Hello,

We supply handling equipment to glazing contractors, machinery movers and makers of lifting frames, who fit their own racks to it. We want a radio-controlled, battery-electric tracked carrier with a flat deck that swivels by hand. It should carry 3,000 kg over building sites and finished floors. We expect to take 150 a year.

It must pass a 900 mm door opening and fit a goods hoist 2,000 mm long. The deck should lie no higher than 600 mm, and the machine should weigh no more than 1,000 kg with its battery. Between the tracks it needs 35 mm of clearance.

Fully loaded, it must climb and park on 20 degrees, turn on the spot on dry concrete, reach 3.5 km/h on the level and go 2 km on a charge. One person should be able to turn the loaded deck with 200 N at its end and secure it in at least twelve positions. A dead machine must be towable.

Our racks stand on four shouldered posts, 48 mm square and 50 mm long below the shoulder, tapped M16 from underneath. Their centres are 582 mm apart across and 1,442 mm lengthwise. Longer racks use the same posts and need support over at least 2,000 mm, with the full payload.

It will work in rain and dust, and must not mark floors. It charges within 12 hours from 110 to 230 V, and crews want to change a flat battery without taking the load deck off. There must be a stop button on the machine as well as on the handset.

This is a mid-priced product: hire fleets will pay for a long life, but not for refinement. We assume the usual resources of a machinery builder: machining, plate and sheet work, welding and coating in house, with outside suppliers for castings, forgings, mouldings, gears, heat treatment and electronics.

Regards

## Design

**What the tracks have to do**

I start with the loaded weight. I aim at 810 kg for the machine, but adding up the groups gives an estimate of 901 kg, so I size the drive for 3,901 kg, or 38.3 kN. With 8% rolling resistance, a 20 degree slope takes 13.1 + 2.9 = 16.0 kN. A sprocket of 14 teeth at 72 mm pitch has a pitch radius of 14 × 72 / 2π = 160 mm, so each side needs 1,280 Nm.

Turning on the spot is harder. The track bears over 1,296 mm between its end wheels, and the gauge is 590 mm. With a friction of 0.7, the turning moment is 38.3 × 0.7 × 1.296 / 4 = 8.7 kNm. That is 14.7 kN at each track, and with rolling resistance 16.2 kN, or 2,600 Nm a side. This sets the peak torque.

Each track gets its own 48 V motor, 5.3 kW and 22 Nm rated, 44 Nm peak. Three planetary stages of 86.2:1 at 90% turn that into 1,700 Nm rated and 3,400 Nm peak, inside the reducer's 3,500 Nm. Two such stages would give only 18.7:1. The spot turn would then need 155 Nm from the motor, and at the same diameter a rotor some 270 mm long, where each side has 182 mm. The two 200 mm motors stand back to back in the hull. At 69 rpm the machine does 4.2 km/h. A spring-applied brake of 30 Nm on each motor holds 2,590 Nm at the sprocket, against 1,050 Nm for parking on the slope. For towing, a plug in the hub cover comes out and the sun shaft is drawn, which frees the track from motor and brake.

A rope couldn't hold the freed machine back on a slope, so the hull has an eye for a rigid bar, with a 26 mm hole. The belly's thin sheet alone would bend under the slope's 16.0 kN. The eye is therefore a 15.9 mm plate that runs across the tail from hull side to hull side. With 8.0 kN at each end, its taper has at most 8,000 × 68 / 4,660 = 117 MPa.

**Keeping the track on and the rollers down**

The tracks are bought: 200 mm wide, non-marking rubber on steel cores. In a spot turn the reversing track pulls the front idler back with both strands, 2 × 16.2 = 32.4 kN. I preload the recoil stack of 26 disc springs to 36 kN, so the idler stands firm there and yields only to shocks and to the drive's peak of 42 kN. A grease ram behind the stack sets the tension. With its grease let out, the idler goes back 47 mm for a track change.

Three fixed lower rollers would be simpler, but a step would put the load on one of them. I use one fixed roller and a rocking pair, 218 mm apart. Twelve degrees each way lets one roller of the pair stand 45 mm above the other before the rockers meet their stops.

The idler is the one piece worth a pattern at 300 a year: a thin disc with a wide hub, in ductile iron. The lower and top rollers are turned from C45. The sprocket is cut from 450 HB plate, because its teeth work in grit.

**A battery that comes out under a fixed deck**

Lithium would save weight, but the 1,000 kg limit doesn't demand it and the price argues against it. Four 12 V, 100 Ah lead blocks weigh 116 kg and hold 4.8 kWh. If 60% is usable and 70% of that reaches the tracks, 7.3 MJ against 3.06 kN of rolling resistance gives 2.4 km.

Lifting the blocks out from above would mean removing the deck. I put them in a steel pack 340 mm wide, which slides out at the front along a 363 mm tunnel on acetal skids. A star knob draws it home onto steel stops. The connector's housings then stand 3 mm apart with their contacts engaged, so a bump on the nose goes into the hull and not into the plug.

**Turning three tonnes by hand**

A centre pin with sliding pads is cheap. At a friction of 0.15 and a radius of 157 mm it drags 29.4 × 0.15 × 0.157 = 0.69 kNm, which is 790 N at the deck's front end, 873 mm from the axis. A four-point ball ring at a friction of about 0.01 needs some 53 N plus its seals' drag, and it also resists tipping. I buy a sealed ring, 418 mm outside and 56 mm high. No wire crosses it, since lamps and switches stay on the chassis, so the deck turns without end.

An index ring with 16 notches holds the deck. I estimate 7.9 kNm when a loaded spot turn is braked. At 224 mm that is 35 kN on the lock bolt. The bolt is 24.8 mm thick and projects 16 mm from its guide block to the middle of the contact: 35,000 × 16 / 1,497 = about 375 MPa, which is why it is tempered 42CrMo4. The hand rod only draws it.

**A short deck for long racks**

A fixed deck of 2,000 mm would use up the hoist's length and leave nothing for the lock's handle. Mine is 1,620 mm long, with four beams that draw out by 300 mm, each with a post socket on its outer end. The load length becomes 2,220 mm. A quarter of the payload acts 335 mm beyond the rail's mouth, 2.47 kNm. The beam is 50.8 mm square with a 6.35 mm wall, and its stop-screw slot lies in that section, which leaves 11.6 cm³: 212 MPa in S355.

Two 12.7 mm spines run unbroken past the ring from end rail to end rail. I estimate 247 MPa in the deck with the payload on the drawn-out beams, still to be confirmed with strain gauges. S355 would leave a margin of only 1.4 to yield, and under such a load 1.5 is usual. So the spines, rails, cross tubes, stiffeners, corner plates and the centre plate with its pad are of dearer S460: 460 / 247 = 1.86. The panels lie nearer the neutral axis and stay S355. Square recesses with 49.15 mm inside are meant for the 48 mm posts at 582 by 1,442 mm, and their floors pass an M16 bolt.

**Plate, welds and the faces that matter**

At 150 a year the structure is mostly laser-cut S355, folded where that saves a seam, and welded. Dies for pressings would not pay. Tubes are sawn, and the deck's rails drilled in jigs. Covers are thin folded sheet.

Welding moves things, so the ring's seat is faced on its own welded tower before that joins the hull, and each motor flange is machined on its flat hull side. These faces must be measured again after the last welds. Elsewhere, shims of 0 to 4 mm at the wheel pins take up the frame's error.

**Power, heat and the stop**

From the battery's plus pole, 50 mm² cables run through a 300 A fuse, plug, isolator and contactor to two inverters on an aluminium plate above the motors. A fan draws air from the tunnel over motors and heat sink, and it leaves under the tail. The stop button first makes the inverters brake the motors, then the brakes close and the contactor opens after 0.7 s. Cutting the power at once would drop the brakes onto a moving load.

**Building and servicing it**

Hull and track frames are welded and coated first. Drives go in from outside, then tensioners, idlers and rollers. Most of the electrics, the tail and the hood follow, then the tracks, the ring and the deck, and last the pack. No wire is fixed to the hood, and the grease valve is behind a small plate on each track frame.

**Against the brief**

- Payload 3,000 kg: to be tested with a proof load; the lower beams' larger share on a slope is still to be worked out.
- Long life: not shown; fatigue of the deck's welds, which S460 doesn't improve, must be worked out.
- 20 degrees: met on torque, 1,280 of 1,700 Nm, and the brakes hold; grip on wet ground to be tested. Tipping isn't shown: the buyer must give the height of the load's centre, and stability along and across the slope must then be calculated.
- Spot turn: to be tested; 2,600 of 3,400 Nm calculated.
- Speed: met, 4.2 km/h against 3.5; it takes 3.06 kN × 1.16 m/s = 3.55 kW at the tracks, and the motors are rated at 10.6 kW.
- Range 2 km: to be tested; 2.4 km estimated.
- Width, length, deck height: met, 790, 1,767 and 510 mm, or 515 mm over the recess rims, against 900, 2,000 and 600 mm.
- Mass: to be weighed. The 901 kg estimate is inside 1,000 kg, but it lacks the crossbars and the pack's catch, and it is 91 kg over my own 810 kg.
- Clearance: met on new tracks, 40 mm under the motors and 64 mm under the battery; 5 mm of wear on the 20 mm lugs uses up the margin over 35 mm. Beyond that it is missed: I must ask the buyer whether tracks may be replaced at that wear; if not, the belly must be raised.
- Deck force: to be tested. Positions: met, 16 against twelve.
- Posts in the deck: fit not shown. About 0.5 mm is free on each side, but the tube's tolerances can use that up, and its 2 mm inner corners touch a sharp-edged post. The tube needs a guaranteed inside size, or machining; the recesses' spacing on the welded deck is to be tested with a gauge.
- Longer racks: length met, 2,220 mm; fixing missed. The beams' sockets stand 700 mm apart across, not 582 mm. They are 52.3 mm inside and have no floor, so a post has 4.3 mm of play and its bolt needs a loose plate. Their rims lie 11 mm below the recess rims, which the rack must clear. Each end needs a removable crossbar, held in its two sockets, with two recesses like the deck's, 582 mm apart. These must lie above the sockets, since they would jam between them; the rack then also clears the deck's rims when the loaded beams sag. How the crossbar is bolted down in sockets without a floor, and its strength, are still to be worked out.
- Charging: 100 Ah at 13 A is 7.7 h plus the final stage; to be tested.
- Battery change: missed in part; the deck stays on, turned crosswise so that the star knob can be reached, but the trolley that takes the pack is still to be designed. It must lock to the hull, and a catch must hold the pack in until it does, or 116 kg of lead can fall on someone's feet. Floors: the track rubber is non-marking; marks from a loaded spot turn are to be tested.
- Towing: met; the tracks run free, and the eye bears the slope's 16.0 kN at 117 of S355's 355 MPa. The rigid bar must be coupled from before the sun shafts are drawn until they are back in, since no brake holds meanwhile.
- Stop button: met on the machine; the handset's stop, through the receiver's relay, to be tested.
- Rain and dust: to be tested.
- Price: not costed.

The weak spots are my own trade-offs. The motors hold their rated torque for 30 minutes and only up to 1.6 km/h, so long climbs are slow. And the low belly that houses the motors sets the ground clearance, which stays open for worn tracks.

The model that follows still lacks the crossbars, the pack's catch and its trolley. All three must be in before I release the machine for building.

design.py (build123d, millimetres) builds the pieces and their assembly, and ends with product, the parts list, where each made piece names the folder of its shop programs. Its other words: bodies: what moves as one, the first standing still; joins: how the copies of a body hold; joints: a tree, each at 0 in the pose drawn; stops: copies that meet at the end of a range; couples: gears, screws, belts and cables; followers: pushed along until they touch; rolls: how it runs on the floor; springs: their two ends; cables: drawn only; order: each copy with the way it comes from, and how far; show: about six seconds of the product at work; along: threaded on before the wire is fixed; carries: the load of its use; yearly: how many are made in a year; spec: the ratings, loads, sizes and flows of such a product; drives: what moves each axis; tools: tool points with their payload. Part 1 of 5:

FILE: design.py
"""Radio-controlled tracked carrier for 3,000 kg, with a deck that swivels by hand.

x runs across (to the machine's left), y lengthwise (the nose points to -y), z up.
The origin lies on the floor under the middle of the deck. Side 1 is the right (-x), side 2 the left.
"""

import math
from itertools import combinations

from build123d import *


# Stock plate
T2, T27, T3, T5, T6, T8, T10, T13, T16, T19, T25 = 1.9, 2.66, 3.04, 4.76, 6.35, 7.94, 9.53, 12.7, 15.88, 19.05, 25.4
SIDES = (-1, 1)
PIN_PLAY, SLOT_PLAY, END_PLAY, LEAD_IN = 0.3, 0.25, 0.2, 1
EDGE_BREAK = 0.3  # on the cut edges that a hand meets, before coating
SHIM = 2  # chosen from 0 to 4 at assembly: it takes up what the welded frames stray
SEAT_GRIP = 0.015  # bearing seats in turning wheels are N7
CLEAR = {3: 3.4, 4: 4.5, 5: 5.5, 6: 6.6, 8: 9, 10: 11, 12: 13.5, 16: 17.5, 20: 22}
CLINCH, GROMMET = {4: (5.4, 7.9, 2), 6: (8.7, 11, 4)}, 16  # hole, body and height of the self-clinching nuts; hole of the grommets
PITCH = {3: 0.5, 4: 0.7, 5: 0.8, 6: 1, 8: 1.25, 10: 1.5, 12: 1.75, 16: 2, 18: 1.5, 20: 2.5, 22: 1.5}

# Rubber track 200 x 72 x 49
TRACK_W, TRACK_X, LINK, LINKS, TREADS = 200, 295, 72, 49, 32
LUG_H, CARCASS, WINDOW_L, TREAD_KINKS = 20, 18, 42, (27, 50, 73)
GUIDE_IN, GUIDE_OUT, GUIDE_H, GUIDE_L = 12, 31, 25, 36
DIMPLE_X, DIMPLE_D, RILLS_X = 62, 10, (73, 82)  # mould marks on the inner face
RUN_Z = LUG_H + CARCASS

# Axes of the running gear
WHEELBASE, SPROCKET_Y, SPROCKET_R, IDLER_R = 1310, 660, 152, 128
TAKE_UP = 14  # a new track holds the idler so far short of the full wheelbase; the adjuster takes up its stretch
IDLER_Y, SPROCKET_Z, IDLER_Z = SPROCKET_Y - WHEELBASE + TAKE_UP, RUN_Z + SPROCKET_R, RUN_Z + IDLER_R
ROLLER_D, ROLLER_W, ROLLER_RIM, ROLLER_WAIST, ROLLER_DISH = 130, 110, 22, 72, 3
ROLLER_Y, ROLLER_Z = -360, RUN_Z + ROLLER_D / 2
BOGIE_Y, BOGIE_Z, BOGIE_ARM = 33, 112, 109
BOGIE_SWING = 12
TOP_Y, TOP_D, TOP_WAIST = -246, 80, 27
TOP_Z = SPROCKET_Z + SPROCKET_R - TOP_D / 2

# Bearings: bore, outside, width
ROLLER_BEARING, TOP_BEARING, IDLER_BEARING, MOTOR_BEARING = (25, 62, 17), (17, 40, 12), (35, 72, 18.25), (25, 52, 15)
ROLLER_SEAL, IDLER_SEAL = (35, 62, 7), (45, 72, 8)
O_CORD, O_DEPTH, O_WIDTH, O_CORNER, O_AT = 2, 1.6, 2.65, 0.5, 5  # O-ring in each seal's sleeve: its groove, and how far in that lies
AXLE_D, TOP_PIN_D, IDLER_AXLE_D, PIVOT_D = ROLLER_BEARING[0], TOP_BEARING[0], IDLER_BEARING[0], 30

# Hull
HULL_OUT, FLOOR_Z, HULL_FRONT, HULL_REAR, HULL_TOP = 188, 64, -690, 802, 340
HULL_IN = HULL_OUT - T6
FLOOR_FRONT, FLOOR_REAR, BULKHEAD_Y = -620, 450, 430
BELLY_Z, BELLY_FRONT, BELLY_R, BELLY_FOLDS, BELLY_TOP = 40, 520, 112, 6, 232
TOWER_FRONT, TOWER_REAR, TOWER_UNDER = -100, 275, 345
TOWER_IN, TOE_L, TOE_ROOT, TOE_TIP, TOE_R = HULL_OUT - T16, 100, 16, 6, 40
DRIVE_OPENING = 212
FAN, FAN_DEPTH, FAN_HOLES, FAN_Z, AIR_SLOT = 120, 38, (105, 105), 215, 8
SKID_X, SKID_W, SKID_FRONT, SKID_REAR = 130, 31.75, FLOOR_FRONT + 10, 400
GUIDE_STRIP_Z, GUIDE_STRIP_H, GUIDE_STRIP_L, GUIDE_STRIP_FRONT, GUIDE_TAPER = 235, 25.4, 1000, HULL_FRONT + 6, (9, 50)
SKID_SCREWS_Y, SKID_HEAD, SKID_SINK = range(-580, 381, 240), 11.2, 2.3

# Track frames
FRAME_OUT, FRAME_TOP, FRAME_BOTTOM, FRAME_FRONT, FRAME_REAR = 375, 255, 66, -709, 435
FRAME_T = T5  # the thickest plate that the brake folds over this length
FRAME_IN, FRAME_LIP, FRAME_BEND = FRAME_OUT - FRAME_T, 46, 7
FRAME_HALF = FRAME_IN - TRACK_X
RIB_FRONT_Y, RIB_THRUST_Y, RIB_REAR_Y, RIB_BOTTOM, RIB_TOP = -278, -158, 310, 75, FRAME_TOP - FRAME_T
RIB_TAB_Z, RIB_TAB_H, TAB_DEPTH, SHELF_Z = 207, 42, 3, 165
GUARD_FRONT, GUARD_REAR, GUARD_EDGE, GUARD_Z, GUARD_HULL_Z = -175, 265, FRAME_OUT - 10, 274, 330
BRACKET_FRONT, BRACKET_REAR, BRACKET_BOTTOM, BRACKET_TOP = -466, -207, 194, 330
LIP_GAP = (BRACKET_FRONT + 22, BRACKET_REAR - 8)
HATCH_Y, HATCH_Z, HATCH_L, HATCH_H = -82, 205, 127, 62
HATCH_SCREWS = [(HATCH_Y + s * 54, HATCH_Z + s * 22) for s in SIDES]
WAY_LOW, WAY_HIGH, WAY_FRONT, WAY_REAR, WAY_EDGE = 129, 219, -690, -440, 53
WAY_TABS, WAY_TAB_L, WAY_Z = (-641, -513), 72, (WAY_LOW - T8 / 2, WAY_HIGH + T8 / 2)
BRACE_FRONT, BRACE_WEB, BRACE_EDGE = -600, (-458, -429), 44
NOSE_TIE, ROOF = (LIP_GAP[0], RIB_FRONT_Y - T6 / 2), [(HULL_OUT, FRAME_TOP), (308, 271), (335, FRAME_TOP)]  # over the recoil spring
NOTCH_W, NOTCH_LOW, NOTCH_HIGH = 110, 110, 130  # where the guide teeth pass under ribs and end plate: at a roller, and in the long span
STOP_ARM, STOP_ARCH, STOP_ARCH_R, STOP_TOP = 52, 176, 12, 208  # bogie stops
RETAINER_D, RETAINER_SCREW = 56, (ROLLER_Y - 13, ROLLER_Z + 21)
KEEPER_SCREWS = [(TOP_Y + s * 15, TOP_Z + 17) for s in SIDES]

# Bogie and pins
ROCKER_IN, ROCKER_HUB_R, ROCKER_END_R = 58, 35, 22
TUBE_D, TUBE_SEAT, BUSH_D, BUSH_L, BUSH_FLANGE = 50, 44, 36, 30, 3
TUBE_HALF = FRAME_HALF - BUSH_FLANGE - END_PLAY
BOGIE_AXLE_HALF, CLIP_AT = 72, ROCKER_IN + T10 + 0.1
CLIPS = {25: (23.9, 1.2), 30: (28.6, 1.5)}  # DIN 471: groove diameter and thickness
BOSS_D, COLLAR_L, PIN_THREAD, PIN_THREAD_DEPTH = 44, 6, 16, 30
PIN_FLATS, GREASE_WAY, GREASE_HOLE = {AXLE_D: 17, PIVOT_D: 22, IDLER_AXLE_D: 28}, 8, 4
PIN_FLATS_TO = HULL_OUT + 1
SEAL_AT = ROLLER_W / 2 - ROLLER_DISH
BEARING_AT = SEAL_AT - ROLLER_SEAL[2]
KEEPER_GROOVE = 12

# Idler and tensioner
IDLER_RIM_W, IDLER_RIM_H, IDLER_HUB_D, IDLER_HUB_W, IDLER_BORE = 21, 19, 96, 84, 62
IDLER_WEB, IDLER_HOLE, IDLER_HOLE_R = 12, 40, 82
CONE_BACK, CONE_SHIM = IDLER_HUB_W / 2 - IDLER_SEAL[2], 1  # the shim is chosen to leave the bearings 0.05 of end play
SPACER_AT, SPACER_PIN, SPACER_PIN_D = CONE_BACK + CONE_SHIM, 14, 6
FORK_OUT = FRAME_HALF - 1.5
FORK_IN, YOKE_Y, TENSION_Z, TENSION_THREAD = FORK_OUT - T16, -444, 209, 20
IDLER_FLATS_TO = END_PLAY - FORK_IN
DISC_D, DISC_BORE, DISC_T, DISCS = 100, 51, 6, 26  # DIN 2093 A 100, in series: 213 long when free
SPRING_L, RECOIL = 182, 18
SPRING_FRONT = YOKE_Y + T16
SPRING_REAR = SPRING_FRONT + SPRING_L
TIE_BOLT_L, TIE_THREAD_L, TIE_HEAD, NUT_H = 260, 65, 12.5, 18
RAM_TIP, BARREL_Y = SPRING_REAR + T16 + TIE_HEAD, RIB_THRUST_Y - T25 / 2
SLACK = BARREL_Y - RAM_TIP  # so far the idler goes back for a change of track; it goes 19 forward for a stretched one
RAM_D, RAM_L, BARREL_D, BARREL_L, BARREL_EARS, VALVE_AT = 36, 100, 50, 122, 76, 111  # 12 kN of tension is 120 bar of grease
STOP_TUBE_D, STOP_TUBE_BORE, STOP_TUBE_L, YOKE_BORE = 50.2, 40.8, 197, 51
CUP_D, CUP_DEPTH, CUP_FLOOR = 63, STOP_TUBE_L + RECOIL - SPRING_L - T16, 9

# Hub reducer and sprocket; lengths along the axis are distances from the middle of the machine
TEETH, TOOTH_H, SPROCKET_T = 14, 17, T16
CORD = TEETH * LINK / math.tau - SPROCKET_R  # the track's cords lie on the pitch circle
HUB_D, HUB_END, HUB_FLANGE_D, HUB_PCD, HUB_SCREWS = 186, 385, 240, 215, 9
HUB_SEAT = TRACK_X - SPROCKET_T / 2
FLANGE_R, SPIGOT_D, FLANGE_PCD, FLANGE_SCREWS, FLANGE_T = 145, 204, 260, 8, 18
FLANGE_FACE, FACED_R = HULL_OUT + FLANGE_T, FLANGE_R + 2
SPINDLE_D, SPINDLE_FACE = 284, FLANGE_FACE + 18
FLANGE_HOLES = [(SPROCKET_Y - 172, SPROCKET_Z + s * 50) for s in SIDES]
SUN, PLANET, RING, MODULE = 23, 28, 79, 2  # teeth of all three stages
STAGE = 1 + RING / SUN
RATIO, PLANET_R = STAGE**3 - 1, (SUN + PLANET) * MODULE / 2
SLOW_STAGE, MIDDLE_STAGE, FAST_STAGE, PLANET_PIN, PLANET_HEAD = (298, 332), (343, 354), (361, 369), 24, 2
COVER_IN, PLUG_SEAT, PLUG_PITCH, TOW_THREAD = HUB_END - 12, HUB_END - 3, 31, 18
SUN_SPLINE, SUN_FOOT, SUN_THREAD, COUPLING_END = 12, 238, 6, 256
HUB_BEARINGS, HUB_BEARING = (236, 264), (110, 150, 25)  # taper roller bearings 32922, back to back

# Motor, brake and encoder
MOTOR_D, MOTOR_TAIL, MOTOR_FACE, MOTOR_WALL, TIE_PCD = 200, 60, 200, 10, 188
STATOR_D, STATOR_BORE, STACK = 176, 118, (92, 168)
STUD_R, STUD_ANGLES, STUD_L = 76, (240, 270, 300), 14
BRAKE_D, BRAKE_TAIL, BRAKE_PCD, ENCODER_TAIL, ENCODER_PCD = 124, 20, 110, 4, 58
BRAKE_DISC = (MOTOR_TAIL - 13, MOTOR_TAIL - 4)

# Deck
DECK_L, DECK_W, DECK_Z, SWIVEL_Y, CENTRE_L = 1620, 760, 510, 63, 480
RAIL, RAIL_WALL, RAIL_R, RAIL_GAP = 60.325, 4, 6, 5
RAIL_X, RAIL_Y, RAIL_Z = (DECK_W - RAIL) / 2, (DECK_L - RAIL) / 2, DECK_Z - T5 - RAIL / 2
INSIDE_X, INSIDE_Y, DECK_UNDER = DECK_W / 2 - RAIL, DECK_L / 2 - RAIL, DECK_Z - T5 - RAIL
HOLE_PITCH, BIG_HOLE, SMALL_HOLE = 166, 30, 12.5
SEAMS, SEAM_GAP, PANEL_EDGE = (SWIVEL_Y - CENTRE_L / 2, SWIVEL_Y + CENTRE_L / 2), 2.5, 7
RECESS, RECESS_WALL, RECESS_PROUD = 57.15, 4, 5
RECESSES = [(s * (INSIDE_X - RECESS / 2), y) for y in (RECESS / 2 - INSIDE_Y, INSIDE_Y - RECESS / 2, SWIVEL_Y) for s in SIDES]
STIFFENER_X, STIFFENER_WALL, VENT = 115, 3, 8
SPINE_IN, SPINE_TAPER = 240, (330, 28)
BEAM, BEAM_L, BEAM_TRAVEL, BEAM_HOLE, SOCKET_H = 50.8, 620, 300, 14, 58
BEAM_WALL, BEAM_R = T6, 9.5
LOCK_PIN_Y, STOP_IN, STOP_THREAD = 3.5 * HOLE_PITCH, 125, 8
CROSS_STOP_IN = STOP_IN - (INSIDE_Y - LOCK_PIN_Y) + (INSIDE_X - HOLE_PITCH)  # a crosswise beam has its stop as far from its pin
LOCK_PIN_THREAD, LOCK_PIN_L = 12, 70  # passes through rail and beam into a weld nut
CORNERS = [(sx, sy) for sy in SIDES for sx in SIDES]

# Flanged slewing ring 418 x 204 x 56, index ring and lock
RING_D, RING_BORE, RING_H, RING_FLANGE, BALL_CIRCLE, RING_BODY = 418, 204, 56, 12, 314, 348
OUTER_PCD, OUTER_SCREWS, INNER_PCD, INNER_SCREWS = 390, 16, 232, 12
RING_TOP = DECK_Z - T16 - T10
SEAT_Z, SEAT_D, SEAT_T, SEAT_BORE = RING_TOP - RING_H, 435, 17, 240
TOWER_TOP, PILOT_D = SEAT_Z - SEAT_T, BALL_CIRCLE - 0.2
PAD_D, PAD_PILOT, PAD_BORE = BALL_CIRCLE - 20, RING_BORE - 0.2, RING_BORE - 24
SEAT_HOLES = (280, 4, 11)  # circle, number and size of the drain holes
INDEX_D, NOTCHES, NOTCH_DEPTH = 470, 16, 20
LOCK_D, LOCK_HOLE, LOCK_Z, LOCK_TRAVEL, LOCK_BOSS_L, HANDLE_L = 15.875, 16.5, 458, 22, 35, 43
LOCK_SOCKET = 16  # the rod's seat in bolt, collar and handle
LOCK_TIP, HANDLE_Y = SWIVEL_Y + INDEX_D / 2 - NOTCH_DEPTH + 2, DECK_L / 2 + LOCK_BOSS_L
LOCK_SPRING = dict(wire=2.5, outer=28, active_coils=12, free_length=120, fitted_length=90)
LOCK_SEAT_Y, LOCK_COLLAR_L, CROSS_PIN = INSIDE_Y - LOCK_SPRING["fitted_length"], 16, 5
BOLT_D, BOLT_HOLE, BOLT_END, BOLT_SOCKET, LOCK_BLOCK = 24.8, 25, LOCK_TIP + 112, 24, (44.45, 69.85)
LOCK_PINS_Y = (LOCK_SEAT_Y - LOCK_COLLAR_L / 2, HANDLE_Y + 11, BOLT_END - 13)

# Battery pack
PACK_HALF, PACK_Z, PACK_TOP, NOSE_TOP, SHEET_BEND = 170, FLOOR_Z + T5 + T10, 333, 390, 3.5
PACK_IN, PACK_FLOOR = PACK_HALF - T3, PACK_Z + T5
NOSE = [(-635, PACK_Z), (-805, 137), (-872, 280), (-872, 336), (-808, NOSE_TOP - 3)]
RECESS_HALF, RECESS_MOUTH, RECESS_KINK, RECESS_BACK, RECESS_SILL, RECESS_STEP = 78, 108, -828, -795, 200, 241
BAR_D, BAR_Y, BAR_Z, INLET = 22.225, -853, 307, (52, 352)
COVER_FRONT, COVER_REAR, COVER_FOOT, SKIRT_Z = -818, -548, -500, 298
COVER_SCREWS = [(s * x, y) for x, y in ((35, -778), (152, -695)) for s in SIDES]
KNOB_SCREW, HANGING_HOLE = (-560, 366), (-770, 151)
PARTITION_Y, LATCH_Z, LUG_W, LUG_FOOT = -300, 384, 50, 80
CELL = (307, 168, 211)  # 12 V 100 Ah block of BCI group 27
CELLS_Y = [PARTITION_Y + T10 + CELL[1] * (k + 0.5) for k in range(4)]
LID_SCREWS = [(y, 314) for y in (-440, sum(CELLS_Y[2:]) / 2)]  # the rear nuts stand where two blocks meet
PAD_T, PAD_L, PAD_H, END_GAP = 20, 260, 150, 14  # the foam is squeezed by a third, and takes up what the blocks stray
PACK_REAR = CELLS_Y[-1] + CELL[1] / 2 + END_GAP + T5
PACK_STOP_X, PACK_STOP_Z, PLUG_GAP, LATCH_GAP, KNOB_STUD = 150, 280, 3, 5, 45  # with the pack on its stops, connector and lug stand clear
CELL_TOP, TERMINAL_X, STRAP_X, STRAP_W = PACK_FLOOR + CELL[2], 125, -65, 40
VENT_SLOT, VENTS_Y = (56, 12), (-250, -175, -100, -25, 50, 125, 275, 350)  # 100 cm2 in and as much out; 24 cells at 2 A need 74
HIGH_VENTS = [(y, LID_SCREWS[0][1]) for y in VENTS_Y]
LOW_VENTS = [(y, 100) for y in VENTS_Y] + [(y, z) for y in (-535, -460, -385) for z in (100, 200)]
RUNNER_Y, RUNNER_TOP, RUNNER_H = (-100, GUIDE_STRIP_FRONT + GUIDE_STRIP_L), GUIDE_STRIP_Z - GUIDE_STRIP_H / 2 - 1, 24
CHARGER_Y, CHARGER_HOLES, CHARGER_FOOT, EARTH_AT = -460, (160, 240), 5, (100, -612)
PLUG_Z, PLUG_SIZE, PLUG_SCREW_X, POLE_X, PILOT_Y = 314, (56, 22), 38, 14, 6
STRAP_SCREW_Z, STRAP_SLOT = CELL_TOP + 23, (12, 7)
FUSE_POST, FUSE_PITCH, HOLDER_POST, HOLDER_PITCH = 30, 92, 8, 44  # main fuse and small fuse holders
MAIN_FUSE_AT, CHARGE_FUSE_AT, PACK_WIRES = (FUSE_POST - POLE_X, PLUG_Z), (100, 270), [(s * 110, PLUG_Z) for s in SIDES]  # on the partition

# Rear hood, lamps and electrics
HOOD_HALF, HOOD_FLAT, HOOD_TOP, HOOD_EAVE = 179.5, 148, 409, 382
HOOD_FRONT, HOOD_SLOPE, HOOD_REAR, PANEL_FOOT = 282, 815, 866, 272
PANEL_SCREWS = [(s * 122, 218) for s in SIDES]
DOOR_AT, DOOR_SIZE = (61, 326), (150, 94)
DOOR_KNOB, DOOR_SCREWS = (DOOR_AT[0] + 63, DOOR_AT[1]), [(DOOR_AT[0] - 67, DOOR_AT[1] + s * 38) for s in SIDES]
DOOR_OPENING, DOOR_GAP, ANTENNA_X = ((DOOR_AT[0] - 3, DOOR_AT[1]), (DOOR_SIZE[0] - 42, DOOR_SIZE[1] - 24)), 1.4, 100
KEY_AT, STOP_AT, ISOLATOR_AT, SWITCH_THREAD = (-56, 351), (-56, 301), (-106, 326), 22
SWITCHES, SOCKETS = (KEY_AT, STOP_AT, ISOLATOR_AT), [(s * 40, 183) for s in SIDES]
LAMP, LAMP_PITCH, LAMP_Z, REAR_LAMP = (100, 28, 12), 82, 385, (161, 327)
LAMP_BRACKET = [(HULL_OUT + T27, -62), (HULL_OUT + T27, -138), (26, -178)]
LAMP_BRACKET_SCREW = (-80, 394)
FRONT_WIRES, REAR_WIRES = ([(s * x, z) for s in SIDES] for x, z in ((150, LAMP_Z), (153, 368)))
POST_L, POSTS = 105, [(s * 123, 527) for s in SIDES]
TRAY_TOP, TRAY_HALF, TRAY_FRONT, TRAY_REAR = HOOD_TOP - T2 - POST_L, 172, 512, 795
TRAY_SCREWS, TRAY_SLOT = [(s * 123, 780) for s in SIDES], (0, 650)
STAY_SCREWS, HOOD_SKIRT = [(s * 161, 783) for s in SIDES], TRAY_TOP + T8
SINK, SINK_AT, SINK_PITCH = (96, 75, 35), (0, 583), 72
ISOLATOR_BODY, ISOLATOR_STUD = (56, 70, 45), 16
HOOD_SEAL, DOOR_GASKET = 3, 2
COLLAR_INSET, COLLAR_BEND, TAPE_W, TAPES_Y = T2 + 2, 3, 15, (HOOD_FRONT + 31, HOOD_SLOPE - 18)  # the hood squeezes its tapes by a third
BAY_HALF, BAY_FLOOR = HOOD_HALF - COLLAR_INSET, TOWER_UNDER + T3
INVERTERS, INVERTER_HOLES = [(s * 108, 620) for s in SIDES], (100, 140)
CONTROL_FUSE_AT, CONTACTOR_AT, CONTROLLER_AT, BOARD_AT = (72, 780), (0, 745), (112, 734), (-112, 736)
CONTACTOR_PITCH, CONTROLLER_PITCH = 66, 100
BOARD, BOARD_HOLES, BOARD_T, BOARD_LIFT = (104, 66), (96, 58), 1.6, 10
BOARD_PLUGS = {"supply": (-34, -26), "lamps": (-17, -26), "controller": (2, -26), "enable": (24, -26), "contactor": (45, 0), "socket": (32, 26), "stop": (-32, 26), "rear lamps": (-12, 26),
               "start": (37, -26)}
BOXES = {"converter": (85, 96), "inclinometer": (0, 44), "receiver": (-85, 96)}  # x and screw pitch on the tower
BOX_Z, EAR = 378, 4


# ---- Sketches and features that many pieces share


def polar(diameter, count, start=0):
    return [(diameter / 2 * math.cos(a), diameter / 2 * math.sin(a)) for a in (math.radians(start + 360 * k / count) for k in range(count))]


def grid(x, y, sizes):
    return [(x + sx * sizes[0] / 2, y + sy * sizes[1] / 2) for sx, sy in CORNERS]


def ears(at, pitch):
    return [(at[0] + s * pitch / 2, at[1]) for s in SIDES]


def half_section(*corners):
    """The half section of a turned piece about Z. Corners are (diameter, z) or (diameter, z, chamfer)."""
    spots = [Vector(c[0] / 2, 0, c[1]) for c in corners]
    points = []
    for k, (corner, spot) in enumerate(zip(corners, spots)):
        neighbours = (spots[k - 1], spots[(k + 1) % len(spots)])
        points += [spot + (n - spot).normalized() * corner[2] for n in neighbours] if len(corner) > 2 else [spot]
    return Face(Wire.make_polygon(points))


def ring_section(outer, bore, z0, z1, edge=0.5):
    return half_section((bore, z0, edge), (outer, z0, edge), (outer, z1, edge), (bore, z1, edge))


def outline(*corners):
    """A flat outline for a sketch. Corners are (u, v) or (u, v, radius)."""
    face = Face(Wire.make_polygon([c[:2] for c in corners]))
    for c in corners:
        if len(c) > 2:
            face = face.fillet_2d(c[2], [face.vertices().sort_by_distance((c[0], c[1], 0))[0]])
    return face


def mirrored(*corners):
    """The corners of a right half, followed by those of the left."""
    return [*corners, *((-c[0], *c[1:]) for c in reversed(corners))]


def square_tube(plane, size, wall, radius=RAIL_R):
    with BuildSketch(plane, mode=Mode.PRIVATE) as section:
        RectangleRounded(size, size, radius)
        RectangleRounded(size - 2 * wall, size - 2 * wall, radius - wall, mode=Mode.SUBTRACT)
    return section.sketch


def flatted(diameter, across_flats):
    """A round with two upright flats."""
    with BuildSketch(mode=Mode.PRIVATE) as section:
        Circle(diameter / 2)
        Rectangle(across_flats, 2 * diameter, mode=Mode.INTERSECT)
    return section.sketch


def holes(plane, diameter, points, depth=None):
    """Round holes square to the plane: right through, or so deep to each side of it."""
    with Locations(*(plane.location * Pos(*p) for p in points)):
        Cylinder(diameter / 2, 2 * (depth or 1000), mode=Mode.SUBTRACT)


def folded(facets, inward, thickness, radius):
    """Folded sheet. Each facet is a list of corners on one side of the sheet, and is bent to an earlier one where
    they share an edge. inward points from the first facet into the metal."""
    facets = [[Vector(p) for p in f] for f in facets]
    sides = lambda f: list(zip(f, f[1:] + f[:1]))
    normal = lambda f: sum((a.cross(b) for a, b in sides(f)), Vector()).normalized()

    def shared(f, g):
        for (m, (a, b)), (n, (c, d)) in ((s, t) for s in enumerate(sides(f)) for t in enumerate(sides(g))):
            way = (b - a).normalized()
            low, high = sorted((p - a).dot(way) for p in (c, d))
            if max((p - a).cross(way).length for p in (c, d)) < 1e-4 and min(high, (b - a).length) - max(low, 0) > 1:
                return m, n, way.dot(d - c) > 0

    if normal(facets[0]).dot(Vector(inward)) > 0:
        facets[0].reverse()
    bends = []
    for i, j in combinations(range(len(facets)), 2):
        if shared(facets[i], facets[j]):
            if shared(facets[i], facets[j])[2]:
                facets[j].reverse()
            bends.append((i, j, *shared(facets[i], facets[j])[:2]))
    normals, trimmed, knees = [normal(f) for f in facets], [list(f) for f in facets], []
    for i, j, m, n in bends:
        a, b = sides(facets[i])[m]
        way, angle = (b - a).normalized(), normals[i].get_angle(normals[j])
        convex = normals[i].cross(normals[j]).dot(way) > 0
        arm = radius + thickness if convex else -radius
        setback, span = abs(arm) * math.tan(math.radians(angle / 2)), []
        for k, e, into in ((i, m, normals[i].cross(way)), (j, n, way.cross(normals[j]))):
            f, count = facets[k], len(facets[k])
            for here, there in ((e, e - 1), ((e + 1) % count, (e + 2) % count)):
                trimmed[k][here] = f[here] + (f[there] - f[here]) * (setback / (f[there] - f[here]).dot(into))
                span.append((trimmed[k][here] - a).dot(way))
        start, end = (a + way * s + normals[i].cross(way) * setback for s in sorted(span)[1:3])
        cut = Face(Wire.make_polygon([start, end, end - normals[i] * thickness, start - normals[i] * thickness]))
        knees.append(Solid.revolve(cut, angle, Axis(start - normals[i] * arm, way if convex else -way)))
    flats = [Solid.extrude(Face(Wire.make_polygon(f)), -n * thickness) for f, n in zip(trimmed, normals)]
    return flats[0].fuse(*flats[1:], *knees).clean()


def strip(profile, half):
    """Facets of one width along x through the (y, z) of a profile."""
    return [[(-half, *a), (half, *a), (half, *b), (-half, *b)] for a, b in zip(profile, profile[1:])]


def lengthwise(section, front, rear):
    """Facets along y through the (x, z) of a section. rear gives their end at each height."""
    return [[(xa, front, za), (xb, front, zb), (xb, rear(zb), zb), (xa, rear(za), za)] for (xa, za), (xb, zb) in zip(section, section[1:])]


ACROSS = Plane.XZ  # sketches in (x, z), normal -y
SIDEWAYS = Plane.YZ  # sketches in (y, z), normal +x
UP = (Align.CENTER, Align.CENTER, Align.MIN)


# ---- Hull weldment


def belly_profile():
    step = math.radians(90 / BELLY_FOLDS)
    reach = BELLY_R / math.cos(step / 2)
    curve = [(HULL_REAR - BELLY_R + reach * math.sin(step * (k + 0.5)), BELLY_Z + BELLY_R - reach * math.cos(step * (k + 0.5))) for k in range(BELLY_FOLDS)]
    return [(FLOOR_REAR, FLOOR_Z), (BELLY_FRONT, BELLY_Z), *curve, (HULL_REAR, BELLY_TOP)]


def make_hull_side():
    with BuildPart() as part:
        with BuildSketch(SIDEWAYS):
            add(outline((HULL_FRONT, FRAME_TOP, 12), (HULL_FRONT, 100), (FLOOR_FRONT, FLOOR_Z), *belly_profile()[:-1], (HULL_REAR, HULL_TOP, 12),
                        (TOP_Y - 60, HULL_TOP, 20), (WAY_REAR, FRAME_TOP, 20)))
            for d, spot in ((AXLE_D, (ROLLER_Y, ROLLER_Z)), (PIVOT_D, (BOGIE_Y, BOGIE_Z))):  # two flats hold each pin against turning
                with Locations(spot):
                    add(flatted(d + PIN_PLAY, PIN_FLATS[d] + PIN_PLAY), mode=Mode.SUBTRACT)
        extrude(amount=T6 / 2, both=True)
        holes(SIDEWAYS, DRIVE_OPENING, [(SPROCKET_Y, SPROCKET_Z)])
        holes(SIDEWAYS, CLEAR[12], [(SPROCKET_Y + y, SPROCKET_Z + z) for y, z in flange_screws()])
        holes(SIDEWAYS, CLEAR[10], FLANGE_HOLES)
        holes(SIDEWAYS, TOP_PIN_D + PIN_PLAY, [(TOP_Y, TOP_Z)])
    return part.part


def make_tower_side():
    """With the tower plates and the ring seat it makes a box that is machined by itself, and then welded onto the hull all along, from both sides.
    Its toe leads the load of the front tower plate out along the hull side"""
    tip = TOWER_FRONT - TOE_L
    with BuildPart() as part:
        with BuildSketch(SIDEWAYS):
            add(outline((tip, HULL_TOP), (TOWER_REAR, HULL_TOP), (TOWER_REAR, TOWER_TOP), (TOWER_FRONT, TOWER_TOP),
                        (TOWER_FRONT, HULL_TOP + TOE_ROOT, TOE_R), (tip, HULL_TOP + TOE_TIP)))
        extrude(amount=T16 / 2, both=True)
        holes(SIDEWAYS, 6, [LAMP_BRACKET_SCREW])
    return part.part


def skid_screws():
    return [(s * SKID_X, y) for s in SIDES for y in SKID_SCREWS_Y]


def make_hull_floor():
    with BuildPart() as part:
        with BuildSketch():
            add(outline(*mirrored((HULL_IN, FLOOR_FRONT), (HULL_IN, FLOOR_REAR))))
            with Locations((0, -400), (0, 0), (0, 380)):  # drains
                Circle(15, mode=Mode.SUBTRACT)
        extrude(amount=T5)
        holes(Plane.XY, 5, skid_screws())
    return part.part


def make_belly():
    """Bump-bent round the two motors."""
    with BuildPart() as part:
        add(folded(strip(belly_profile(), HULL_IN), (0, 0, 1), T5, FRAME_BEND))
        holes(ACROSS.offset(-HULL_REAR), SWITCH_THREAD + 0.5, SOCKETS, 10)
        holes(ACROSS.offset(-HULL_REAR), 5, PANEL_SCREWS, 10)
        holes(Plane.XY, 12, [(0, BELLY_FRONT + 60)])  # drain
    return part.part


TOW_EYE_Z = 140  # above the belly's last bend, and clear of the sockets


def make_towing_eye():
    """Takes a rigid bar. It carries the pull past the belly's thin sheet into both hull sides: 117 MPa at 16 kN"""
    with BuildPart() as part:
        with BuildSketch():
            add(outline(*mirrored((HULL_OUT, 0), (HULL_OUT, 20), (25, 70), (14, 80))))
        extrude(amount=T16)
        holes(Plane.XY, 26, [(0, 50)])
    return part.part


def make_bulkhead():
    """The hood stands on its shoulders. The fan draws air from the battery tunnel through its slots"""
    with BuildPart() as part:
        with BuildSketch(ACROSS):
            add(outline(*mirrored((HULL_IN, FLOOR_Z + T5), (HULL_IN, HOOD_SKIRT), (BAY_HALF, HOOD_SKIRT), (BAY_HALF, TOWER_UNDER))))
            with Locations((0, PLUG_Z)):
                Rectangle(PLUG_SIZE[0] + 1, PLUG_SIZE[1] + 1, mode=Mode.SUBTRACT)
            for x in range(-45, 46, 15):
                with Locations((x, FAN_Z)):
                    SlotOverall(round(2 * math.sqrt((FAN / 2 - 2) ** 2 - x**2)), AIR_SLOT, rotation=90, mode=Mode.SUBTRACT)
        extrude(amount=-T6)
        holes(ACROSS, 5, [(s * PLUG_SCREW_X, PLUG_Z) for s in SIDES])
        holes(ACROSS, 4, grid(0, FAN_Z, FAN_HOLES))
    return part.part


def make_pack_stop():
    """The pack's side wall bears on it, so that a bump on the nose goes straight into the hull, past lug and connector"""
    with BuildPart() as part:
        with BuildSketch():
            add(outline((HULL_IN, PACK_REAR), (HULL_IN, BULKHEAD_Y - 5), (HULL_IN - 5, BULKHEAD_Y), (PACK_STOP_X - 15, BULKHEAD_Y), (PACK_STOP_X, PACK_REAR, 3)))
        extrude(amount=T16 / 2, both=True)
    return part.part


def make_bay_floor():
    """Shuts the electrics bay off from the battery tunnel, between tower and bulkhead"""
    with BuildPart() as part:
        with BuildSketch():
            add(outline(*mirrored((BAY_HALF, TOWER_REAR), (BAY_HALF, BULKHEAD_Y + T6))))
        extrude(amount=T3)
    return part.part


def collar_section(foot):
    """The (x, z) of a collar's outer face: the hood's section, less its sheet and the squeezed tape."""
    slope = math.atan2(HOOD_TOP - HOOD_EAVE, HOOD_HALF - HOOD_FLAT)
    return mirrored((BAY_HALF, foot), (BAY_HALF, HOOD_EAVE - COLLAR_INSET * math.tan(math.pi / 4 - slope / 2)), (HOOD_FLAT - COLLAR_INSET * math.tan(slope / 2), HOOD_TOP - COLLAR_INSET))


def make_hood_collar():
    """Closes the bay from the tower to well under the hood's skirts"""
    with BuildPart() as part:
        add(folded(lengthwise(collar_section(BAY_FLOOR), TOWER_REAR, lambda z: TAPES_Y[0] + TAPE_W + 2), (-1, 0, 0), T27, COLLAR_BEND))
    return part.part


def tower_outline():
    return outline(*mirrored((TOWER_IN, TOWER_UNDER), (TOWER_IN, TOWER_TOP)))


def make_front_tower_plate():
    with BuildPart() as part:
        with BuildSketch(ACROSS):
            add(tower_outline())
        extrude(amount=-T10)
        holes(ACROSS, GROMMET, FRONT_WIRES)
    return part.part


def box_screws():
    return [(x + s * pitch / 2, BOX_Z) for x, pitch in BOXES.values() for s in SIDES]


def make_rear_tower_plate():
    with BuildPart() as part:
        with BuildSketch(ACROSS):
            add(tower_outline())
        extrude(amount=T10)
        holes(ACROSS, GROMMET, REAR_WIRES)
        holes(ACROSS, 4, box_screws())
    return part.part


def make_ring_seat():
    """Faced on the welded tower; the middle stays standing as the slewing ring's pilot."""
    with BuildPart() as part:
        with Locations((0, 0, -SEAT_T)):
            Cylinder(SEAT_D / 2, SEAT_T, align=UP)
        Cylinder(PILOT_D / 2, T19 - SEAT_T, align=UP)
        holes(Plane.XY, SEAT_BORE, [(0, 0)])
        holes(Plane.XY, SEAT_HOLES[2], polar(*SEAT_HOLES[:2], 45))
        holes(Plane.XY, 12, ring_screws())
    return part.part


def ring_screws():
    return polar(OUTER_PCD, OUTER_SCREWS, 180 / OUTER_SCREWS)


def flange_screws():
    return polar(FLANGE_PCD, FLANGE_SCREWS, 180 / FLANGE_SCREWS)


def flange_plate():
    with BuildPart() as part:
        with BuildSketch(SIDEWAYS):
            Circle(FLANGE_R)
            front = FRAME_REAR + T13 - SPROCKET_Y
            add(outline((front, -100), (-38, -138), (-38, 138), (front, 100)))
        extrude(amount=T19 / 2, both=True)
        holes(SIDEWAYS, SPIGOT_D, [(0, 0)])
    return part.part


def make_motor_flange():
    """Faced, bored and tapped on the flat hull side, before that goes into the hull."""
    with BuildPart() as part:
        add(flange_plate())
        holes(SIDEWAYS.offset(T19 / 2), 2 * FACED_R, [(0, 0)], T19 - FLANGE_T)
        holes(SIDEWAYS, 12, flange_screws())
        holes(SIDEWAYS, CLEAR[10], [(y - SPROCKET_Y, z - SPROCKET_Z) for y, z in FLANGE_HOLES])
    return part.part


def make_skid():
    """Acetal: the pack slides on it with half the pull that steel takes. The screws' heads lie below its face."""
    with BuildPart() as part:
        with BuildSketch(SIDEWAYS):
            add(outline((SKID_FRONT - T10 / 2, -T10 / 2), (SKID_REAR, -T10 / 2), (SKID_REAR, T10 / 2), (SKID_FRONT + T10 / 2, T10 / 2)))
        extrude(amount=SKID_W / 2, both=True)
        with Locations(*((0, y, T10 / 2) for y in SKID_SCREWS_Y)):
            CounterSinkHole(CLEAR[5] / 2, SKID_HEAD / 2 + SKID_SINK, counter_sink_angle=90)
    return part.part


def make_guide_strip():
    """Its taper centres the pack. Its underside holds down the pack's runner, so that the pack stays level as it is drawn onto its trolley."""
    (rise, run), rear = GUIDE_TAPER, GUIDE_STRIP_FRONT + GUIDE_STRIP_L
    with BuildPart() as part:
        with BuildSketch():
            add(outline((0, GUIDE_STRIP_FRONT), (0, rear), (-T10, rear), (-T10, GUIDE_STRIP_FRONT + run), (rise - T10, GUIDE_STRIP_FRONT)))
        extrude(amount=GUIDE_STRIP_H / 2, both=True)
    return part.part


def make_tray_bar():
    with BuildPart() as part:
        with BuildSketch():
            Rectangle(2 * HULL_IN, 30)
        extrude(amount=-T10)
        holes(Plane.XY, 8, [(x, 0) for x, y in POSTS])
    return part.part


LATCH_BOSS_D, LATCH_BOSS_L, LATCH_THREAD, LATCH_DEPTH = 31.75, TOWER_FRONT - PARTITION_Y - T10 - LATCH_GAP, 16, 40


def make_latch_boss():
    """The star knob screws into it and draws the pack onto its stops."""
    with BuildPart() as part:
        revolve(half_section((0, 0), (LATCH_BOSS_D, 0, 1), (LATCH_BOSS_D, LATCH_BOSS_L, 1), (LATCH_THREAD, LATCH_BOSS_L, 0.5),
                             (LATCH_THREAD, LATCH_BOSS_L - LATCH_DEPTH), (0, LATCH_BOSS_L - LATCH_DEPTH)), Axis.Z)
    return part.part


# ---- Track frames


def make_side_plate(side=1):
    """The top edge is folded in, except behind the roller bracket."""
    notch, face = FRAME_TOP - 18, lambda *points: [(FRAME_OUT, y, z) for y, z in points]
    lip = lambda a, b: [(FRAME_OUT, a, FRAME_TOP), (FRAME_OUT, b, FRAME_TOP), (FRAME_OUT - FRAME_LIP, b, FRAME_TOP), (FRAME_OUT - FRAME_LIP, a, FRAME_TOP)]
    wall = face((FRAME_FRONT, FRAME_TOP), (FRAME_FRONT, 98), (FLOOR_FRONT, FRAME_BOTTOM), (FRAME_REAR, FRAME_BOTTOM), (FRAME_REAR, FRAME_TOP),
                (LIP_GAP[1], FRAME_TOP), (LIP_GAP[1], notch), (LIP_GAP[0], notch), (LIP_GAP[0], FRAME_TOP))
    with BuildPart() as part:
        add(folded([wall, lip(FRAME_FRONT, LIP_GAP[0]), lip(LIP_GAP[1], FRAME_REAR)], (-1, 0, 0), FRAME_T, FRAME_BEND))
        with BuildSketch(SIDEWAYS.offset(FRAME_OUT)):
            with Locations(*((y, z) for y in WAY_TABS for z in WAY_Z)):
                SlotCenterToCenter(WAY_TAB_L + SLOT_PLAY, T8 + SLOT_PLAY)
            with Locations((BOGIE_Y, RIB_TAB_Z), (RIB_REAR_Y, RIB_TAB_Z)):
                Rectangle(T6 + SLOT_PLAY, RIB_TAB_H + SLOT_PLAY)
            with Locations((HATCH_Y, HATCH_Z)):
                RectangleRounded(HATCH_L - 27, HATCH_H - 14, 18)
        extrude(amount=-FRAME_T, mode=Mode.SUBTRACT)
        holes(SIDEWAYS, AXLE_D + PIN_PLAY, [(ROLLER_Y, ROLLER_Z)])
        holes(SIDEWAYS, PIVOT_D + PIN_PLAY, [(BOGIE_Y, BOGIE_Z)])
        holes(SIDEWAYS, 5, HATCH_SCREWS)
        holes(SIDEWAYS, 4, [RETAINER_SCREW])
        if side < 0:
            mirror(about=Plane.YZ, mode=Mode.REPLACE)
    return part.part


def make_left_side_plate():
    return make_side_plate(1)


def make_right_side_plate():
    return make_side_plate(-1)


def make_guard(side=1):
    """Sheds what the upper run drops, and braces the frame to the hull."""
    edge = GUARD_EDGE
    slope = [(edge, GUARD_FRONT, GUARD_Z), (edge, GUARD_REAR, GUARD_Z), (HULL_OUT, GUARD_REAR, GUARD_HULL_Z), (HULL_OUT, GUARD_FRONT + 95, GUARD_HULL_Z)]
    lip = [slope[0], slope[1], (edge, GUARD_REAR, FRAME_TOP), (edge, GUARD_FRONT, FRAME_TOP)]
    inset = Vector(slope[1]) - Vector(slope[2])
    slope[2:] = [tuple(Vector(p) + inset.normalized() * 1.1) for p in slope[2:]]
    with BuildPart() as part:
        add(folded([slope, lip], (0, 0, -1), T3, SHEET_BEND))
        if side < 0:
            mirror(about=Plane.YZ, mode=Mode.REPLACE)
    return part.part


def make_left_guard():
    return make_guard(1)


def make_right_guard():
    return make_guard(-1)


def make_guard_gusset():
    """Carries the tip of the guard down into the thrust rib"""
    slope, wall = math.atan2(GUARD_HULL_Z - GUARD_Z, GUARD_EDGE - HULL_OUT), GUARD_EDGE - T3
    under = lambda x: (x, GUARD_Z + (GUARD_EDGE - x) * math.tan(slope) - T3 / math.cos(slope))
    with BuildPart() as part:
        with BuildSketch(ACROSS):
            add(outline((FRAME_OUT - FRAME_LIP, FRAME_TOP), (wall, FRAME_TOP), (*under(wall), SHEET_BEND + 2), under(FRAME_OUT - FRAME_LIP)))
        extrude(amount=T10 / 2, both=True)
    return part.part


def rib_outline(bottom, top=RIB_TOP, tab=False):
    low, high = RIB_TAB_Z - RIB_TAB_H / 2, RIB_TAB_Z + RIB_TAB_H / 2
    tongue = [(FRAME_IN, low), (FRAME_IN + TAB_DEPTH, low), (FRAME_IN + TAB_DEPTH, high), (FRAME_IN, high)] if tab else []
    return outline((HULL_OUT, bottom), (FRAME_IN, bottom), *tongue, (FRAME_IN, top - 12), (FRAME_IN - 12, top), (HULL_OUT, top))


def teeth_notch(top):
    """The track's guide teeth pass here, also when a stone or the bogie lifts the lower run."""
    return outline((TRACK_X - NOTCH_W / 2, 0), (TRACK_X + NOTCH_W / 2, 0), (TRACK_X + NOTCH_W / 2, top, 20), (TRACK_X - NOTCH_W / 2, top, 20))


def make_rear_rib():
    with BuildPart() as part:
        with BuildSketch(ACROSS):
            add(rib_outline(RIB_BOTTOM, tab=True))
            add(teeth_notch(NOTCH_HIGH), mode=Mode.SUBTRACT)
        extrude(amount=T6 / 2, both=True)
    return part.part


def make_middle_rib():
    with BuildPart() as part:
        with BuildSketch(ACROSS):
            add(rib_outline(BOGIE_Z + 64, tab=True))
        extrude(amount=T6 / 2, both=True)
    return part.part


def make_thrust_rib():
    """Takes the track tension from the grease cylinder's flange, and props the frame against the hull's floor: under 200 MPa with the recoil on its stop."""
    with BuildPart() as part:
        with BuildSketch(ACROSS):
            add(rib_outline(RIB_BOTTOM))
            add(outline((HULL_OUT, RIB_TOP), (FRAME_OUT - FRAME_LIP - 2, RIB_TOP), (FRAME_OUT - FRAME_LIP - 14, RIB_TOP + 12), (HULL_OUT, RIB_TOP + 12)))
            add(teeth_notch(NOTCH_LOW), mode=Mode.SUBTRACT)
        extrude(amount=T25 / 2, both=True)
        holes(ACROSS, BARREL_D + 2, [(TRACK_X, TENSION_Z)])
        holes(ACROSS, CLEAR[6], ears((TRACK_X, TENSION_Z), BARREL_EARS))
    return part.part


def make_front_rib():
    with BuildPart() as part:
        with BuildSketch(ACROSS):
            add(rib_outline(RIB_BOTTOM, FRAME_TOP))
            add(outline(*reversed(ROOF)))
            add(teeth_notch(NOTCH_LOW), mode=Mode.SUBTRACT)
        extrude(amount=T6 / 2, both=True)
        holes(ACROSS, DISC_D + 6, [(TRACK_X, TENSION_Z)])
    return part.part


def make_end_plate():
    with BuildPart() as part:
        with BuildSketch(ACROSS):
            add(outline((HULL_OUT, FRAME_BOTTOM), (FRAME_OUT + 10, FRAME_BOTTOM, 6), (FRAME_OUT + 10, FRAME_TOP + 6, 10), (HULL_OUT, HULL_TOP - 5)))
            add(teeth_notch(NOTCH_HIGH), mode=Mode.SUBTRACT)
        extrude(amount=T13 / 2, both=True)
    return part.part


def make_shelf():
    with BuildPart() as part:
        with BuildSketch():
            add(outline((HULL_OUT, RIB_REAR_Y + T6 / 2), (FRAME_IN, RIB_REAR_Y + T6 / 2), (FRAME_IN, FRAME_REAR), (HULL_OUT, FRAME_REAR)))
        extrude(amount=T5 / 2, both=True)
    return part.part


def make_frame_top():
    with BuildPart() as part:
        with BuildSketch():
            add(outline((HULL_OUT, GUARD_REAR - 30), (FRAME_OUT - FRAME_LIP, GUARD_REAR - 30), (FRAME_OUT - FRAME_LIP, FRAME_REAR), (HULL_OUT, FRAME_REAR)))
        extrude(amount=FRAME_T / 2, both=True)
    return part.part


def make_roller_bracket():
    with BuildPart() as part:
        with BuildSketch(SIDEWAYS):
            add(outline((BRACKET_FRONT, BRACKET_BOTTOM, 18), (BRACKET_REAR, BRACKET_BOTTOM, 18), (BRACKET_REAR, BRACKET_TOP, 14),
                        (TOP_Y - 32, BRACKET_TOP, 20), (BRACKET_FRONT, FRAME_TOP - 6, 18)))
            with Locations((-348, 220)):  # plug weld
                SlotOverall(86, 15, mode=Mode.SUBTRACT)
        extrude(amount=T6 / 2, both=True)
        holes(SIDEWAYS, TOP_PIN_D + PIN_PLAY, [(TOP_Y, TOP_Z)])
        holes(SIDEWAYS, 4, KEEPER_SCREWS)
    return part.part


def make_outer_way():
    with BuildPart() as part:
        with BuildSketch():
            add(outline((TRACK_X + WAY_EDGE, WAY_FRONT, 4), (FRAME_IN, WAY_FRONT), (FRAME_IN, WAY_REAR), (TRACK_X + WAY_EDGE, WAY_REAR, 4)))
            with Locations(*((FRAME_IN, y) for y in WAY_TABS)):
                Rectangle(2 * TAB_DEPTH, WAY_TAB_L)
        extrude(amount=T8 / 2, both=True)
    return part.part

def make_inner_way():
    with BuildPart() as part:
        with BuildSketch():
            add(outline((HULL_OUT, WAY_FRONT), (TRACK_X - WAY_EDGE, WAY_FRONT, 4), (TRACK_X - WAY_EDGE, WAY_REAR, 4), (HULL_OUT, WAY_REAR)))
        extrude(amount=T8 / 2, both=True)
    return part.part


def make_way_web():
    with BuildPart() as part:
        with BuildSketch(SIDEWAYS):
            add(outline((WAY_FRONT, WAY_LOW), (WAY_REAR, WAY_LOW), (WAY_REAR, WAY_HIGH), (WAY_FRONT, WAY_HIGH)))
        extrude(amount=T5 / 2, both=True)
    return part.part


def make_way_brace():
    """Lies under the lower ways and ties the side plate to the hull just behind the idler. With the nose tie it closes the frame:
    6 kN sideways on the idler, in a loaded turn, give 210 MPa and 1.7 mm"""
    (front, rear), inner, outer = BRACE_WEB, TRACK_X - BRACE_EDGE, TRACK_X + BRACE_EDGE
    with BuildPart() as part:
        with BuildSketch():
            add(outline((HULL_OUT, rear), (HULL_OUT, front - 50), (inner, front - 50, 6), (inner, front, 15), (outer, front, 15), (outer, BRACE_FRONT, 6), (FRAME_IN, BRACE_FRONT), (FRAME_IN, rear)))
        extrude(amount=T13 / 2, both=True)
    return part.part


def make_nose_tie():
    """Roofs the recoil spring, and ties the side plate's lip and the roller bracket to the hull"""
    half = (NOSE_TIE[1] - NOSE_TIE[0]) / 2
    with BuildPart() as part:
        add(folded(lengthwise([*ROOF, (FRAME_OUT, FRAME_TOP)], -half, lambda z: half), (0, 0, -1), T6, FRAME_BEND))
    return part.part


def rocker_edge():
    """The outward normal of a rocker's upper rear edge, in degrees from +y."""
    drop = ROLLER_Z - BOGIE_Z
    return math.degrees(math.atan2(drop, BOGIE_ARM) + math.acos((ROCKER_HUB_R - ROCKER_END_R) / math.hypot(BOGIE_ARM, drop)))


def make_bogie_stop():
    """Spans from hull side to side plate and arches over the roller. Its two feet meet both rockers at the end of the swing"""
    normal = math.radians(rocker_edge() + BOGIE_SWING)
    foot = BOGIE_Z + (ROCKER_HUB_R - (STOP_ARM + T10 / 2) * math.cos(normal)) / math.sin(normal)
    inner, outer = TRACK_X - ROCKER_IN, TRACK_X + ROCKER_IN
    with BuildPart() as part:
        with BuildSketch(ACROSS):
            add(outline((HULL_OUT, foot), (inner, foot), (inner, STOP_ARCH, STOP_ARCH_R), (outer, STOP_ARCH, STOP_ARCH_R), (outer, foot),
                        (FRAME_IN, foot), (FRAME_IN, STOP_TOP), (HULL_OUT, STOP_TOP)))
        extrude(amount=T10 / 2, both=True)
    return part.part


def boss(outer, bore, length):
    """The bosses of one pin are welded in line on a mandrel."""
    with BuildPart() as part:
        revolve(ring_section(outer, bore + PIN_PLAY, 0, length, 0.8), Axis.Z)
    return part.part


def make_inner_axle_boss():
    return boss(BOSS_D, AXLE_D, TRACK_X - ROCKER_IN - SHIM - HULL_OUT)


def make_outer_axle_boss():
    return boss(BOSS_D, AXLE_D, FRAME_HALF - ROCKER_IN)


def make_pivot_boss():
    return boss(TUBE_D, PIVOT_D, TRACK_X - FRAME_HALF - SHIM - HULL_OUT)


def make_pivot_collar():
    return boss(BOSS_D, PIVOT_D, COLLAR_L)


def top_boss(length):
    """Its nose touches only the bearing's inner ring, and its face shields the bearing's seal from mud."""
    bore = TOP_PIN_D + PIN_PLAY
    with BuildPart() as part:
        revolve(half_section((bore, 0, 0.5), (BOSS_D, 0, 0.5), (BOSS_D, length - 1, 0.5), (24, length - 1), (24, length, 0.3), (bore, length, 0.5)), Axis.Z)
    return part.part


def make_inner_top_boss():
    return top_boss(TRACK_X - ROLLER_W / 2 - END_PLAY - SHIM - HULL_OUT)


def make_outer_top_boss():
    return top_boss(FRAME_OUT - TRACK_X - ROLLER_W / 2 - END_PLAY)


def make_access_plate():
    l, h = HATCH_L / 2, HATCH_H / 2
    with BuildPart() as part:
        with BuildSketch(SIDEWAYS):
            with Locations((HATCH_Y, HATCH_Z)):
                add(outline((-l, -h, 9), (l, -h, 22), (l, h, 9), (-l, h, 22)))
        extrude(amount=T3 / 2, both=True)
        holes(SIDEWAYS, CLEAR[5], HATCH_SCREWS)
    return part.part


# ---- Running gear


def track_loop(grow):
    """The run round sprocket, top roller and idler in (y, z), so far outside the track's inner face."""
    wheels = [(Vector(SPROCKET_Y, SPROCKET_Z), SPROCKET_R + grow), (Vector(TOP_Y, TOP_Z), TOP_D / 2 + grow), (Vector(IDLER_Y, IDLER_Z), IDLER_R + grow)]
    ways = [math.degrees(math.atan2((b - a).Y, (b - a).X) - math.acos((ra - rb) / (b - a).length)) % 360 for (a, ra), (b, rb) in zip(wheels, wheels[1:] + wheels[:1])]
    on = lambda k, angle: wheels[k % 3][0] + Vector(wheels[k % 3][1], 0).rotate(Axis.Z, angle)
    edges = []
    for k in range(3):
        edges.append(Edge.make_three_point_arc(on(k, ways[k - 1]), on(k, ways[k - 1] + (ways[k] - ways[k - 1]) % 360 / 2), on(k, ways[k])))
        edges.append(Edge.make_line(on(k, ways[k]), on(k + 1, ways[k])))
    return edges


def track_stations(count, phase=0.0):
    """Even places along the cords, with z pointing out of the loop."""
    edges, places = track_loop(CORD), []
    for n in range(count):
        run, k = (n + phase) * sum(e.length for e in edges) / count, 0
        while run > edges[k].length:
            run, k = run - edges[k].length, k + 1
        spot, way = edges[k] @ (run / edges[k].length), edges[k] % (run / edges[k].length)
        places.append(Plane((0, spot.X, spot.Y), x_dir=(1, 0, 0), z_dir=(0, way.Y, -way.X)).location)
    return places


def zigzag(inner, outer, length, swing=9):
    """The plan of a tread block: a bar that zigzags across half the track."""
    across, offsets = (inner, *TREAD_KINKS, outer), (-swing, swing, -swing, swing, -swing)
    return outline(*((x, y + length / 2) for x, y in zip(across, offsets)), *((x, y - length / 2) for x, y in zip(across[::-1], offsets[::-1])))
